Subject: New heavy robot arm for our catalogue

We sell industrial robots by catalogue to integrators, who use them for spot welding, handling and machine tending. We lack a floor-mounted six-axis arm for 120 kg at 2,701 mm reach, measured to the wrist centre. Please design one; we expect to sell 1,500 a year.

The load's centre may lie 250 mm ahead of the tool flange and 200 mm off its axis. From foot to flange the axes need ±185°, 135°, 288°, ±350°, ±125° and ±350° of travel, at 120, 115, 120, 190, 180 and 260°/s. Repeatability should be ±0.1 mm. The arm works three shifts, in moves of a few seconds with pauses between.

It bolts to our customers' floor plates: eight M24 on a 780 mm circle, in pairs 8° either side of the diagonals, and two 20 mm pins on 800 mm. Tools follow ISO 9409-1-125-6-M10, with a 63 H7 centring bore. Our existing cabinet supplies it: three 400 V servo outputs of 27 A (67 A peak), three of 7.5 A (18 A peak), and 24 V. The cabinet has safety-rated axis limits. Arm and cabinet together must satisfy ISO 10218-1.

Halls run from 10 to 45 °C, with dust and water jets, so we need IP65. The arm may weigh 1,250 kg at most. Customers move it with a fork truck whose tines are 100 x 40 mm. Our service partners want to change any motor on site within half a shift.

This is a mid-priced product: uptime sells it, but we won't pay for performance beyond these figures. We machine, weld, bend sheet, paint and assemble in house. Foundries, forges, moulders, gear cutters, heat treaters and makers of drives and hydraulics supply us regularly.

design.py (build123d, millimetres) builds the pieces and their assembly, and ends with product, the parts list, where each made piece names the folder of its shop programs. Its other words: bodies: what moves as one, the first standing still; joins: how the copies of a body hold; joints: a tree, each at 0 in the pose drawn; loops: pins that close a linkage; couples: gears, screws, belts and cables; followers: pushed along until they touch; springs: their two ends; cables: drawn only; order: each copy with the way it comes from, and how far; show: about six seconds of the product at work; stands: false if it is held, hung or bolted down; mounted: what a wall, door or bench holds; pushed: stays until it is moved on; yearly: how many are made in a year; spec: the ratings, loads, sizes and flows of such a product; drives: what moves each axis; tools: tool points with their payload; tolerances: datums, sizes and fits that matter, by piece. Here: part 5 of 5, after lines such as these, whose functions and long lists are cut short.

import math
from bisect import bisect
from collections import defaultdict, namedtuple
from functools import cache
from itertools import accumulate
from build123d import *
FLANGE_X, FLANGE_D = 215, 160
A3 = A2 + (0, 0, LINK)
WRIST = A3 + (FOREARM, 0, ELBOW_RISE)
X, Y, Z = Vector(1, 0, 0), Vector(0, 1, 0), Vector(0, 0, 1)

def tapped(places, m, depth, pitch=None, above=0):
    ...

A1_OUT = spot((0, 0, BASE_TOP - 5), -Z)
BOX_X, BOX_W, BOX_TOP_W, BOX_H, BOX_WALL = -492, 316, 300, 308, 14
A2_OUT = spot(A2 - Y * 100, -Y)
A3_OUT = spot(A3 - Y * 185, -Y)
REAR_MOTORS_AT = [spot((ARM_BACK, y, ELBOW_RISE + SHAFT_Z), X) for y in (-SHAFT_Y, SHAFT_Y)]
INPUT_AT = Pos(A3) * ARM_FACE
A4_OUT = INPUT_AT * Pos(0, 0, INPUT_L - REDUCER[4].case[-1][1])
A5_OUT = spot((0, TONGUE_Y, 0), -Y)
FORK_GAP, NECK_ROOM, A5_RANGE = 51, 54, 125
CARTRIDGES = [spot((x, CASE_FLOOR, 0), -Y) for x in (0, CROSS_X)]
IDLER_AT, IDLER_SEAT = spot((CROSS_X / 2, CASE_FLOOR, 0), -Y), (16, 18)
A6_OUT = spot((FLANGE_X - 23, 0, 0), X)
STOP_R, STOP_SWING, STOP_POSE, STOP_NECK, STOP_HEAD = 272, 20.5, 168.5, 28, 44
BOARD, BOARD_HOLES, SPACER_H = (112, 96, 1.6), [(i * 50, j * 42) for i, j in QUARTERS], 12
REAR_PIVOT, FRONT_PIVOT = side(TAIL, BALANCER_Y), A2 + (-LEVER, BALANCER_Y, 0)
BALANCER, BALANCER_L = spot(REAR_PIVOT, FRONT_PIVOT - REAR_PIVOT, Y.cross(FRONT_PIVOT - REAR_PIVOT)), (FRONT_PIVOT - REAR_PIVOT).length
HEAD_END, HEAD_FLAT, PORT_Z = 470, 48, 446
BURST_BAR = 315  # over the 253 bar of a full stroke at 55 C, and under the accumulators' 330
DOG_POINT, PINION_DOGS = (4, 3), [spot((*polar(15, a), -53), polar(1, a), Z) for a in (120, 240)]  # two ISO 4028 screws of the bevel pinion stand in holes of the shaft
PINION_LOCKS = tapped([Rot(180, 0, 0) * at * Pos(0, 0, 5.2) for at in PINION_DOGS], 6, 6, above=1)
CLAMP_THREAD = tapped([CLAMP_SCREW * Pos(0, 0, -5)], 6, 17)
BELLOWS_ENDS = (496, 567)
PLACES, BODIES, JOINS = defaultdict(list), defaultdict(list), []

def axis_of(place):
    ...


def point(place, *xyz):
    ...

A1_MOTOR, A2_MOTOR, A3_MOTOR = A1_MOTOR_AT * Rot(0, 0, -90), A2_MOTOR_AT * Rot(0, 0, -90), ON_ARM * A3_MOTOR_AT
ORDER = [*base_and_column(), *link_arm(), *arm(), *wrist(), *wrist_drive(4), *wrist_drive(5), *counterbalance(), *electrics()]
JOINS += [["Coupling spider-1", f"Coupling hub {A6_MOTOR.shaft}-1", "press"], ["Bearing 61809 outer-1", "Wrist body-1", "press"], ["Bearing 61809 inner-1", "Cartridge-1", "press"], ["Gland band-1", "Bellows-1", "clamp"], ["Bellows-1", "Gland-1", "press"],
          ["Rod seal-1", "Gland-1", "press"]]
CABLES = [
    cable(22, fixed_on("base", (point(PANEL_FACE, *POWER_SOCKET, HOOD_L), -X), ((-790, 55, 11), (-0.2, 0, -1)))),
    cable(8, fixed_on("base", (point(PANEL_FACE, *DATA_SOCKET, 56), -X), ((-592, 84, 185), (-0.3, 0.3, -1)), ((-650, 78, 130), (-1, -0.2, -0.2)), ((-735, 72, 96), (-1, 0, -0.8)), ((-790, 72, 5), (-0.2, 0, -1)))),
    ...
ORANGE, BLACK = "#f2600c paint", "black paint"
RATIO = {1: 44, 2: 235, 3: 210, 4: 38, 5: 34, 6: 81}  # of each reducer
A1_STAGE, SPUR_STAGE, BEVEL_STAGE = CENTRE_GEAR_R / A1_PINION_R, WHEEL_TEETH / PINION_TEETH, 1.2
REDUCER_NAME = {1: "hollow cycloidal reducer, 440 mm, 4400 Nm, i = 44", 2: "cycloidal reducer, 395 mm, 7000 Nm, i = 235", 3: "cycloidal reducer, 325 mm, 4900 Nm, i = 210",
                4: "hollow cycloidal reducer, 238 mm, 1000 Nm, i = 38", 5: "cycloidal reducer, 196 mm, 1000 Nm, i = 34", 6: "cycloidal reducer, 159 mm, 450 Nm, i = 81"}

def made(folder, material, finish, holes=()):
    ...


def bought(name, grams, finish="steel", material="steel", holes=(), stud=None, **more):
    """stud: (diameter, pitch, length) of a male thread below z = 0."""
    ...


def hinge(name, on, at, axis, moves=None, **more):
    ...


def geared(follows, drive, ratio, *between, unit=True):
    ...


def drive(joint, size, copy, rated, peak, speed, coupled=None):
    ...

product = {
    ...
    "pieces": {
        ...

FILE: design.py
        "Bearing 61906 inner": bought("ball bearing 61906, 30 x 47 x 9", 19),
        "Bearing 61906 outer": bought("ball bearing 61906, 30 x 47 x 9", 30),
        "Bearing 3002 inner": bought("double-row angular contact ball bearing 3002, 15 x 32 x 13", 18),
        "Bearing 3002 outer": bought("double-row angular contact ball bearing 3002, 15 x 32 x 13", 30),
        "Bearing 61809 inner": bought("ball bearing 61809, 45 x 58 x 7", 17),
        "Bearing 61809 outer": bought("ball bearing 61809, 45 x 58 x 7", 23),
        "Bearing NKI22 inner": bought("needle roller bearing NKI 22/16, 22 x 34 x 16", 18),
        "Bearing NKI22 outer": bought("needle roller bearing NKI 22/16, 22 x 34 x 16", 34),
        "Pivot bearing inner": bought("sealed cylindrical roller bearing SL04 5009, 45 x 75 x 40", 230),
        "Pivot bearing outer": bought("sealed cylindrical roller bearing SL04 5009, 45 x 75 x 40", 470),
        "Needle bearing": bought("needle bearing HK1210", 5),
        "Thrust bearing": bought("needle thrust bearing AXK 1226 with two washers AS 1226", 9),
        "Coupling hub 12": bought("clamping hub of a jaw coupling, size 19, bore 12, grips 25 Nm", 60, "aluminium", "aluminium", CLAMP_THREAD),
        "Coupling hub 14": bought("clamping hub of a jaw coupling, size 19, bore 14 with keyway", 58, "aluminium", "aluminium", CLAMP_THREAD),
        "Coupling spider": bought("preloaded spider 98 Shore A of a backlash-free jaw coupling, size 19, 21 Nm", 8, "red plastic", "TPU"),
        "Cable tube seal": bought("shaft seal 80 x 100 x 10", 40, "brown rubber", "rubber FKM"),
        "Pinion seal": bought("shaft seal 15 x 26 x 7", 5, "brown rubber", "rubber FKM"),
        "Neck seal": bought("shaft seal 30 x 50 x 7", 14, "brown rubber", "rubber FKM"),
        "Bore seal": bought("shaft seal for needle bearings G 12 x 16 x 3", 1, "black rubber", "rubber NBR"),
        "Support seal": bought("shaft seal 45 x 58 x 7", 12, "brown rubber", "rubber FKM"),
        "Flange seal": bought("shaft seal 140 x 160 x 10", 70, "brown rubber", "rubber FKM"),
        "Sealing cap": bought("rubber-covered sealing cap 65 x 10", 35, "black rubber", "rubber NBR"),
        "Rod seal": bought("hydraulic rod seal 32 x 42 x 8", 5, "blue rubber", "rubber NBR"),
        "Piston seal": bought("hydraulic piston seal 55 x 45 x 8", 9, "blue rubber", "rubber NBR"),
        "O-ring 32x3": {"bought": "ORING 32x3", "material": "rubber FKM"},
        "O-ring 48x2.5": {"bought": "ORING 48x2.5", "material": "rubber FKM"},
        "O-ring 55.2x3": {"bought": "ORING 55.2x3", "material": "rubber FKM"},
        "O-ring 76x2.5": {"bought": "ORING 76x2.5", "material": "rubber FKM"},
        "O-ring 77.6x1.5": {"bought": "ORING 77.6x1.5", "material": "rubber FKM"},
        "O-ring 106x2.5": {"bought": "ORING 106x2.5", "material": "rubber FKM"},
        "O-ring 121x2": {"bought": "ORING 121x2", "material": "rubber FKM"},
        "O-ring 122x2.5": {"bought": "ORING 122x2.5", "material": "rubber FKM"},
        "O-ring 148x2": {"bought": "ORING 148x2", "material": "rubber FKM"},
        "O-ring 161.5x3": {"bought": "ORING 161.5x3", "material": "rubber FKM"},
        "O-ring 176x2.5": {"bought": "ORING 176x2.5", "material": "rubber FKM"},
        "O-ring 192x2.5": {"bought": "ORING 192x2.5", "material": "rubber FKM"},
        "O-ring 230x2": {"bought": "ORING 230x2", "material": "rubber FKM"},
        "O-ring 254x2": {"bought": "ORING 254x2", "material": "rubber FKM"},
        "O-ring 268x2.5": {"bought": "ORING 268x2.5", "material": "rubber FKM"},
        "O-ring 331x2.5": {"bought": "ORING 331x2.5", "material": "rubber FKM"},
        "O-ring 366x2.5": {"bought": "ORING 366x2.5", "material": "rubber FKM"},
        "Bellows": bought("rod bellows 56 / 32, 70 to 320 long", 70, "black rubber", "rubber NBR"),
        "Gland band": bought("band clip 60", 10, "stainless steel", "stainless steel 304", flexible=True),
        "Rod band": bought("band clip 36", 6, "stainless steel", "stainless steel 304", flexible=True),
        "Accumulator": bought("diaphragm accumulator 0.75 L 330 bar", 3600, BLACK, stud=(18, 1.5, 12)),
        "Pressure gauge": bought("pressure gauge 40 mm, 400 bar", 110, BLACK, stud=(12, 1.5, 12)),
        "Filling valve": bought("hydraulic filling valve with cap, 400 bar", 50, "zinc steel", stud=(12, 1.5, 12)),
        "Bursting disc": bought(f"screw-in bursting disc M12 x 1.5, {BURST_BAR} bar", 40, "zinc steel", stud=(12, 1.5, 12)),
        "Buffer sleeve": bought("polyurethane buffer bush for a 45 pin, 70 x 45", 125, "black rubber", "TPU"),
        "Dog buffer": bought("polyurethane stop buffer 36 x 14 with stud M8", 32, "black rubber", "TPU", stud=(8, 1.25, 10)),
        "Breather": bought("sintered breather M8 x 1", 8, "brass", "brass", stud=(8, 1, 8)),
        "Grease nipple": bought("grease nipple DIN 71412 M8 x 1 with cap", 6, "black plastic", stud=(8, 1, 6)),
        "Vent valve": bought("gearbox vent valve M10 x 1, 0.2 bar", 30, "zinc steel", stud=(10, 1, 8)),
        "Sealing washer": bought("bonded sealing washer M5", 0.4, "zinc steel"),
        "Bonded seal M12": bought("bonded seal M12, steel and NBR, 12.7 x 18 x 1.5, 400 bar", 1.2, "zinc steel"),
        "Bonded seal M18": bought("bonded seal M18, steel and NBR, 18.7 x 26 x 1.5, 400 bar", 2.5, "zinc steel"),
        "Ring terminal": bought("crimp ring terminal M6, 6 mm2", 3, "nickel", "copper"),
        "Ring terminal M8": bought("crimp ring terminal M8, 10 mm2", 4, "nickel", "copper"),
        "Serrated washer": bought("serrated lock washer DIN 6798 A 8.4", 1, "zinc steel"),
        "A5 buffer": bought("stop buffer 18 x 5 with stud M5", 4, "black plastic", stud=(5, 0.8, 5)),
        "Oil plug": bought("magnetic taper plug DIN 906 M18 x 1.5", 16, "zinc steel", stud=(18, 1.5, 10)),
        "Zeroing cartridge": bought("gauge cartridge M8 with sprung pin, 6 stroke, and cap", 20, "zinc steel", stud=(8, 1.25, 10)),
        "Hose clamp": bought("hinged, swivelling conduit holder 36 with stud M8", 60, BLACK, stud=(8, 1.25, 14)),
        "Hose seal": bought("sealing grommet 44 for a 36 hose, IP65", 12, "black rubber", "rubber NBR"),
        "Lead seal": bought("slit multiple sealing grommet 44 for six cables, IP65", 20, "black rubber", "rubber NBR"),
        "Cable gland": bought("cable gland M16 x 1.5", 20, "nickel", "brass", stud=(16, 1.5, 8)),
        "Resolver gland": bought("cable gland M12 x 1.5", 12, "nickel", "brass", stud=(12, 1.5, 8)),
        "Power connector": bought("heavy-duty motor connector size 16B, 690 V 70 A, with hood", 850, BLACK, "aluminium"),
        "Data connector": bought("keyed round data connector, 17 poles, 24 V", 110, "#b8461c plastic", "brass", stud=(20, 1, 14)),
        "Service socket": bought("M12 panel socket with cap, for the zeroing probe", 25, "nickel", "brass", stud=(12, 1, 10)),
        "Board spacer": bought("hexagon spacer M3 x 12, male and female", 3, "brass", "brass", tapped([Pos(0, 0, SPACER_H)], 3, 7), (3, 0.5, 6)),
        "Shaft spring": made("shaft_spring", "spring steel", "steel"),
        "Circlip": bought("circlip DIN 471 15 x 1", 1, "blackened steel", "spring steel", flexible=True),
        "Snap ring": bought("snap ring for shafts WR 22", 1, "blackened steel", "spring steel", flexible=True),
        "Circlip 30": bought("circlip DIN 471 30 x 1.5", 3, "blackened steel", "spring steel", flexible=True),
        "End washer M4": bought("hardened large washer 4.3 x 15 x 1.5", 2),
        "End washer M6": bought("hardened large washer 6.3 x 25 x 2", 7),
        "Washer": bought("large washer 5.3 x 20 x 1.5", 3),
        "Washer M8": bought("hardened washer ISO 7092 8.4 x 15 x 1.6, 300 HV", 1.5, "blackened steel"),
        "Shim 12": bought("shim washer DIN 988 12 x 24 x 0.5", 1.3),
        "Shim 20": bought("shim washer DIN 988 20 x 28 x 0.5", 1.2),
        "Shim 30": bought("shim washer DIN 988 30 x 42 x 0.5", 2.7),
        "Earth nut": {"bought": "ISO4032 M8"},
        "Lock nut M4": {"bought": "ISO10511 M4"},
        "Lock nut M8": {"bought": "ISO4035 M8"},
        "Lock nut M12": {"bought": "ISO4035 M12x1"},
        "Lock nut M20": {"bought": "ISO4035 M20x1"},
        "Key 4x4x12": bought("parallel key DIN 6885 A 4x4x12", 1.4),
        "Key 4x4x18": bought("parallel key DIN 6885 A 4x4x18", 2),
        "Key 5x5x16": bought("parallel key DIN 6885 A 5x5x16", 3),
        "Key 8x7x20": bought("parallel key DIN 6885 A 8x7x20", 8),
        "Dowel 8x20": {"bought": "ISO2338 8x20"},
        "Diamond pin 8x20": bought("hardened diamond locating pin, straight, 8 p6 / 8 f7 x 20", 7),
        "Dowel 12x24": {"bought": "ISO2338 12x24"},
        "A5 bevel pinion": bought("lapped spiral bevel reducer set 25 : 30", 330, holes=PINION_LOCKS),
        "A5 bevel wheel": bought("lapped spiral bevel reducer set 25 : 30", 340),
        "Centre bevel pinion": bought("lapped spiral bevel reducer set 20 : 24, centre", 45),
        "Centre bevel wheel": bought("lapped spiral bevel reducer set 20 : 24, centre", 95),
        "A6 bevel pinion": bought("lapped spiral bevel reducer set 20 : 24", 65),
        "A6 bevel wheel": bought("lapped spiral bevel reducer set 20 : 24", 95),
        "A5 input bearing": bought(REDUCER_NAME[5], 7),
        "Screw M3x6": {"bought": "ISO4762 M3x6", "finish": "blackened steel"},
        "Screw M4x12": {"bought": "ISO4762 M4x12", "finish": "blackened steel"},
        "Screw M5x12": {"bought": "ISO4762 M5x12", "finish": "blackened steel"},
        "Screw M5x16": {"bought": "ISO4762 M5x16", "finish": "blackened steel"},
        "Screw M6x16": {"bought": "ISO4762 M6x16", "finish": "blackened steel"},
        "Screw M6x25": {"bought": "ISO4762 M6x25", "finish": "blackened steel"},
        "Screw M6x60": {"bought": "ISO4762 M6x60", "finish": "blackened steel"},
        "Screw M8x16": {"bought": "ISO4762 M8x16", "finish": "zinc steel"},
        "Screw M8x20": {"bought": "ISO4762 M8x20", "finish": "blackened steel"},
        "Screw M8x30": {"bought": "ISO4762 M8x30", "finish": "blackened steel"},
        "Screw M8x40": {"bought": "ISO4762 M8x40", "finish": "blackened steel"},
        "Screw M8x50": {"bought": "ISO4762 M8x50", "finish": "blackened steel"},
        "Screw M10x35": {"bought": "ISO4762 M10x35", "finish": "blackened steel"},
        "Screw M10x80": {"bought": "ISO4762 M10x80", "finish": "blackened steel"},
        "Screw M10x200": {"bought": "ISO4762 M10x200", "finish": "blackened steel"},
        "Screw M12x25": {"bought": "ISO4762 M12x25", "finish": "blackened steel"},
        "Screw M12x30": {"bought": "ISO4762 M12x30", "finish": "blackened steel"},
        "Screw M12x35": {"bought": "ISO4762 M12x35", "finish": "blackened steel"},
        "Screw M12x40": {"bought": "ISO4762 M12x40", "finish": "blackened steel"},
        "Screw M12x55": {"bought": "ISO4762 M12x55", "finish": "blackened steel"},
        "Screw M12x60": {"bought": "ISO4762 M12x60", "finish": "blackened steel"},
        "Screw M12x80": {"bought": "ISO4762 M12x80", "finish": "blackened steel"},
        "Screw M16x55": {"bought": "ISO4762 M16x55", "finish": "blackened steel"},
        "Screw M16x60": {"bought": "ISO4762 M16x60", "finish": "blackened steel"},
        "Screw M16x110": {"bought": "ISO4762 M16x110", "finish": "blackened steel"},
        "Screw M16x130": {"bought": "ISO4762 M16x130", "finish": "blackened steel"},
        "Screw M20x60": {"bought": "ISO4762 M20x60", "finish": "blackened steel"},
        "Button screw M4x14": {"bought": "ISO7380 M4x14", "finish": "blackened steel"},
        "Button screw M6x12": {"bought": "ISO7380 M6x12", "finish": "blackened steel"},
        "Button screw M6x16": {"bought": "ISO7380 M6x16", "finish": "blackened steel"},
        "Button screw M6x20": {"bought": "ISO7380 M6x20", "finish": "blackened steel"},
        "Button screw M10x30": {"bought": "ISO7380 M10x30", "finish": ORANGE},
        "Countersunk screw M5x14": {"bought": "ISO10642 M5x14", "finish": ORANGE},
        "Dog screw M6x8": bought("set screw with dog point ISO 4028 M6x8", 1, "blackened steel", stud=(6, 1, 8 - DOG_POINT[1])),
        "Set screw M10x25": {"bought": "ISO4026 M10x25", "finish": "blackened steel"},
    },
    "bodies": dict(BODIES),
    "joins": JOINS,
    # The two pin holes of the A1 stop are drilled and reamed through guide and base, screwed together.
    "tolerances": {"together": [["Base", "Stop guide"]]},

    # As drawn, the controller reads A2 = -90 and A3 = +90: their ranges are -140 to -5 and -120 to +168.
    # These are the controller's limits. The stops of A1, A2, A3 and A5 lie one to three degrees beyond; A4 and A6 have none.
    # The hollow shaft runs in the wrist body and the centre shaft in the hollow shaft; both are hinged on the arm, whose axis they share
    "joints": [
        hinge("A1", "base", A1_OUT.position, Z, "column", range=[-185, 185]),
        hinge("A2", "column", A2_OUT.position, Y, "link arm", range=[-50, 85]),
        hinge("A3", "link arm", A3_OUT.position, Y, "arm", range=[-210, 78]),
        hinge("A4", "arm", A4_OUT.position, X, "wrist body", range=[-350, 350]),
        hinge("A5", "wrist body", WRIST, Y, "swing housing", range=[-A5_RANGE, A5_RANGE]),
        hinge("A6", "swing housing", WRIST + A6_OUT.position, X, "flange", range=[-350, 350]),
        hinge("A1 centre gear", "column", A1_OUT.position, Z),
        hinge("A1 rotor", "column", A1_MOTOR.position, Z),
        hinge("A2 rotor", "column", A2_MOTOR.position, Y),
        hinge("A3 rotor", "arm", A3_MOTOR.position, Y),
        hinge("A4 wheel", "arm", A4_OUT.position, X),
        *[hinge(f"A{axis} rotor", "arm", A3 + at.position, X) for axis, at in zip((4, 5), REAR_MOTORS_AT)],
        hinge("A5 input", "wrist body", WRIST + A5_OUT.position, Y),
        hinge("hollow shaft", "arm", A4_OUT.position, X),
        hinge("A6 input", "swing housing", WRIST + A6_OUT.position, X),
        *[hinge(f"cross shaft {k + 1}", "swing housing", WRIST + at.position, Y) for k, at in enumerate(CARTRIDGES)],
        hinge("idler", "swing housing", WRIST + IDLER_AT.position, Y),
        hinge("A6 rotor", "arm", INPUT_AT.position, X),
        hinge("cylinder", "column", REAR_PIVOT, Y),
        {"name": "rod", "type": "slide", "on": "cylinder", "moves": "rod", "at": tuple(point(BALANCER, 0, 0, HEAD_END)), "axis": tuple(axis_of(BALANCER))},
        hinge("A1 stop", "base", (0, 0, BOX_H), Z, range=[180 - STOP_SWING - STOP_POSE, 180 + STOP_SWING - STOP_POSE]),
    ],
    "loops": [{"between": ["rod", "link arm"], "at": tuple(FRONT_PIVOT), "axis": tuple(Y)}],
    "followers": [{"joint": "A1 stop", "between": ["Stop pin-1", "Stop dog-1"], "pushed": True}],
    # The wrist is coupled: turning A4 turns the inputs of A5 and A6 too, and turning A5 that of A6. The controller takes this out, and each couple names only its own axis
    "couples": [
        geared("A1 centre gear", "A1", RATIO[1], "A1 centre gear", "A1 reducer carrier"),
        geared("A1 rotor", "A1 centre gear", -A1_STAGE, "A1 input gear", "A1 centre gear"),
        geared("A2 rotor", "A2", RATIO[2], "A2 input gear", "A2 reducer carrier"),
        geared("A3 rotor", "A3", -RATIO[3], "A3 input gear", "A3 reducer carrier"),
        geared("A4 wheel", "A4", -RATIO[4], "A4 reducer input", "A4 reducer carrier"),
        geared("A4 rotor", "A4 wheel", -SPUR_STAGE, "A4 pinion shaft", "A4 wheel", unit=False),
        geared("A5 input", "A5", RATIO[5], "A5 reducer input", "A5 input bearing"),
        geared("hollow shaft", "A5 input", BEVEL_STAGE, "A5 bevel pinion", "A5 bevel wheel"),
        geared("A5 rotor", "hollow shaft", -SPUR_STAGE, "A5 pinion shaft", "A5 wheel", unit=False),
        geared("A6 input", "A6", RATIO[6], "A6 reducer input", "A6 reducer carrier"),
        geared("cross shaft 2", "A6 input", BEVEL_STAGE, "A6 bevel pinion", "A6 bevel wheel"),
        geared("idler", "cross shaft 2", -1, "Idler gear", "Side gear-2", unit=False),
        geared("cross shaft 1", "idler", -1, "Side gear-1", "Idler gear", unit=False),
        geared("A6 rotor", "cross shaft 1", -BEVEL_STAGE, "Centre bevel pinion", "Centre bevel wheel"),
    ],
    "springs": [{"copy": "Bellows-1", "from": ["cylinder", tuple(point(BALANCER, 0, 0, BELLOWS_ENDS[0]))], "to": ["rod", tuple(point(BALANCER, 0, 0, BELLOWS_ENDS[1]))]}],
    # Rated: motor torque x whole ratio (212, 235, 210, 157, 168, 117) x 0.8 to 0.85, or the reducer's rating where that is less.
    # The windings make 72 V (main) and 65 V (wrist) per 1,000 rpm: 324 and 328 V at full speed, of the 400 V that the drives give.
    # The rated torques hold at low speed. At full speed the motors give 15, 4.6 and 3 Nm for good, and their rated torque for the seconds of a move.
    # The A6 motor turns with A4 as well as with A5
    "drives": [drive("A1", "Main", 1, 4400, 11000, 120), drive("A2", "Main", 2, 6400, 15000, 115), drive("A3", "Main", 3, 4900, 12000, 120),
               drive("A4", "Wrist", 1, 1000, 2400, 190), drive("A5", "Wrist", 2, 1000, 2400, 180, "A4"), drive("A6", "A6", 1, 450, 1100, 260, "A5")],
    "tools": [{"on": "Tool flange-1", "at": tuple(WRIST + X * FLANGE_X), "payload_kg": 120}],
    # Rails, all from the cabinet: six drive outputs of 3 x 400 V (A1 to A3 27 A, 67 A peak, on 4 mm2; A4 to A6 7.5 A, 18 A peak, on 1 mm2) and the brakes'
    # 24 V, 6 A, by the power connector; 24 V, 0.3 A and the position data of the resolver board by the data connector; earth by the M8 stud.
    # Each motor's power lead carries its three phases, earth and brake pair. Each resolver and winding sensor goes to its own input of the resolver board.
    # The cabinet holds the fuses and the two-channel stop circuit, which cuts the drives and the brake supply, so that the brakes close.
    # The base is earthed by a 10 mm2 lead from the stud, column and arm through their motors, and the link arm by a lead of its own in the hose.
    # The leads of A3 to A6 and the earth lead lie side by side in the hose, whose mouth is potted; they are drawn on its centre line
    # The bundle twists over the 0.6 m between the connector box and the column's window. The hose slides in its swivelling holders, and its slack,
    # which lies in the hollow link arm, is drawn straight
    "cables": CABLES,
    "order": ORDER,
    "show": [
        {"move": {"A2": 42, "A3": -8, "A5": 56}, "seconds": 1.2},
        {"move": {"A2": 5, "A3": -15, "A5": 100, "A6": 90}, "seconds": 1},
        {"move": {"A1": -100, "A2": -28, "A3": 25, "A4": 90, "A5": -45, "A6": -90}, "seconds": 1.5},
        {"move": {"A2": 30, "A3": -30, "A4": 180, "A5": -85, "A6": 120}, "seconds": 1.2},
        {"move": {"A1": 0, "A2": 0, "A3": 0, "A4": 0, "A5": 0, "A6": 0}, "seconds": 1.5},
    ],
    "stands": False,
    "mounted": ["Base-1"],
    "spec": {"grams": 1069000, "volts": 400, "ip": 65, "mates": [["Tool flange-1", "PCD 125"], ["Base-1", "PCD 780"]], "loads": [{"in": "Cylinder tube-1", "bar": BURST_BAR}]},
}
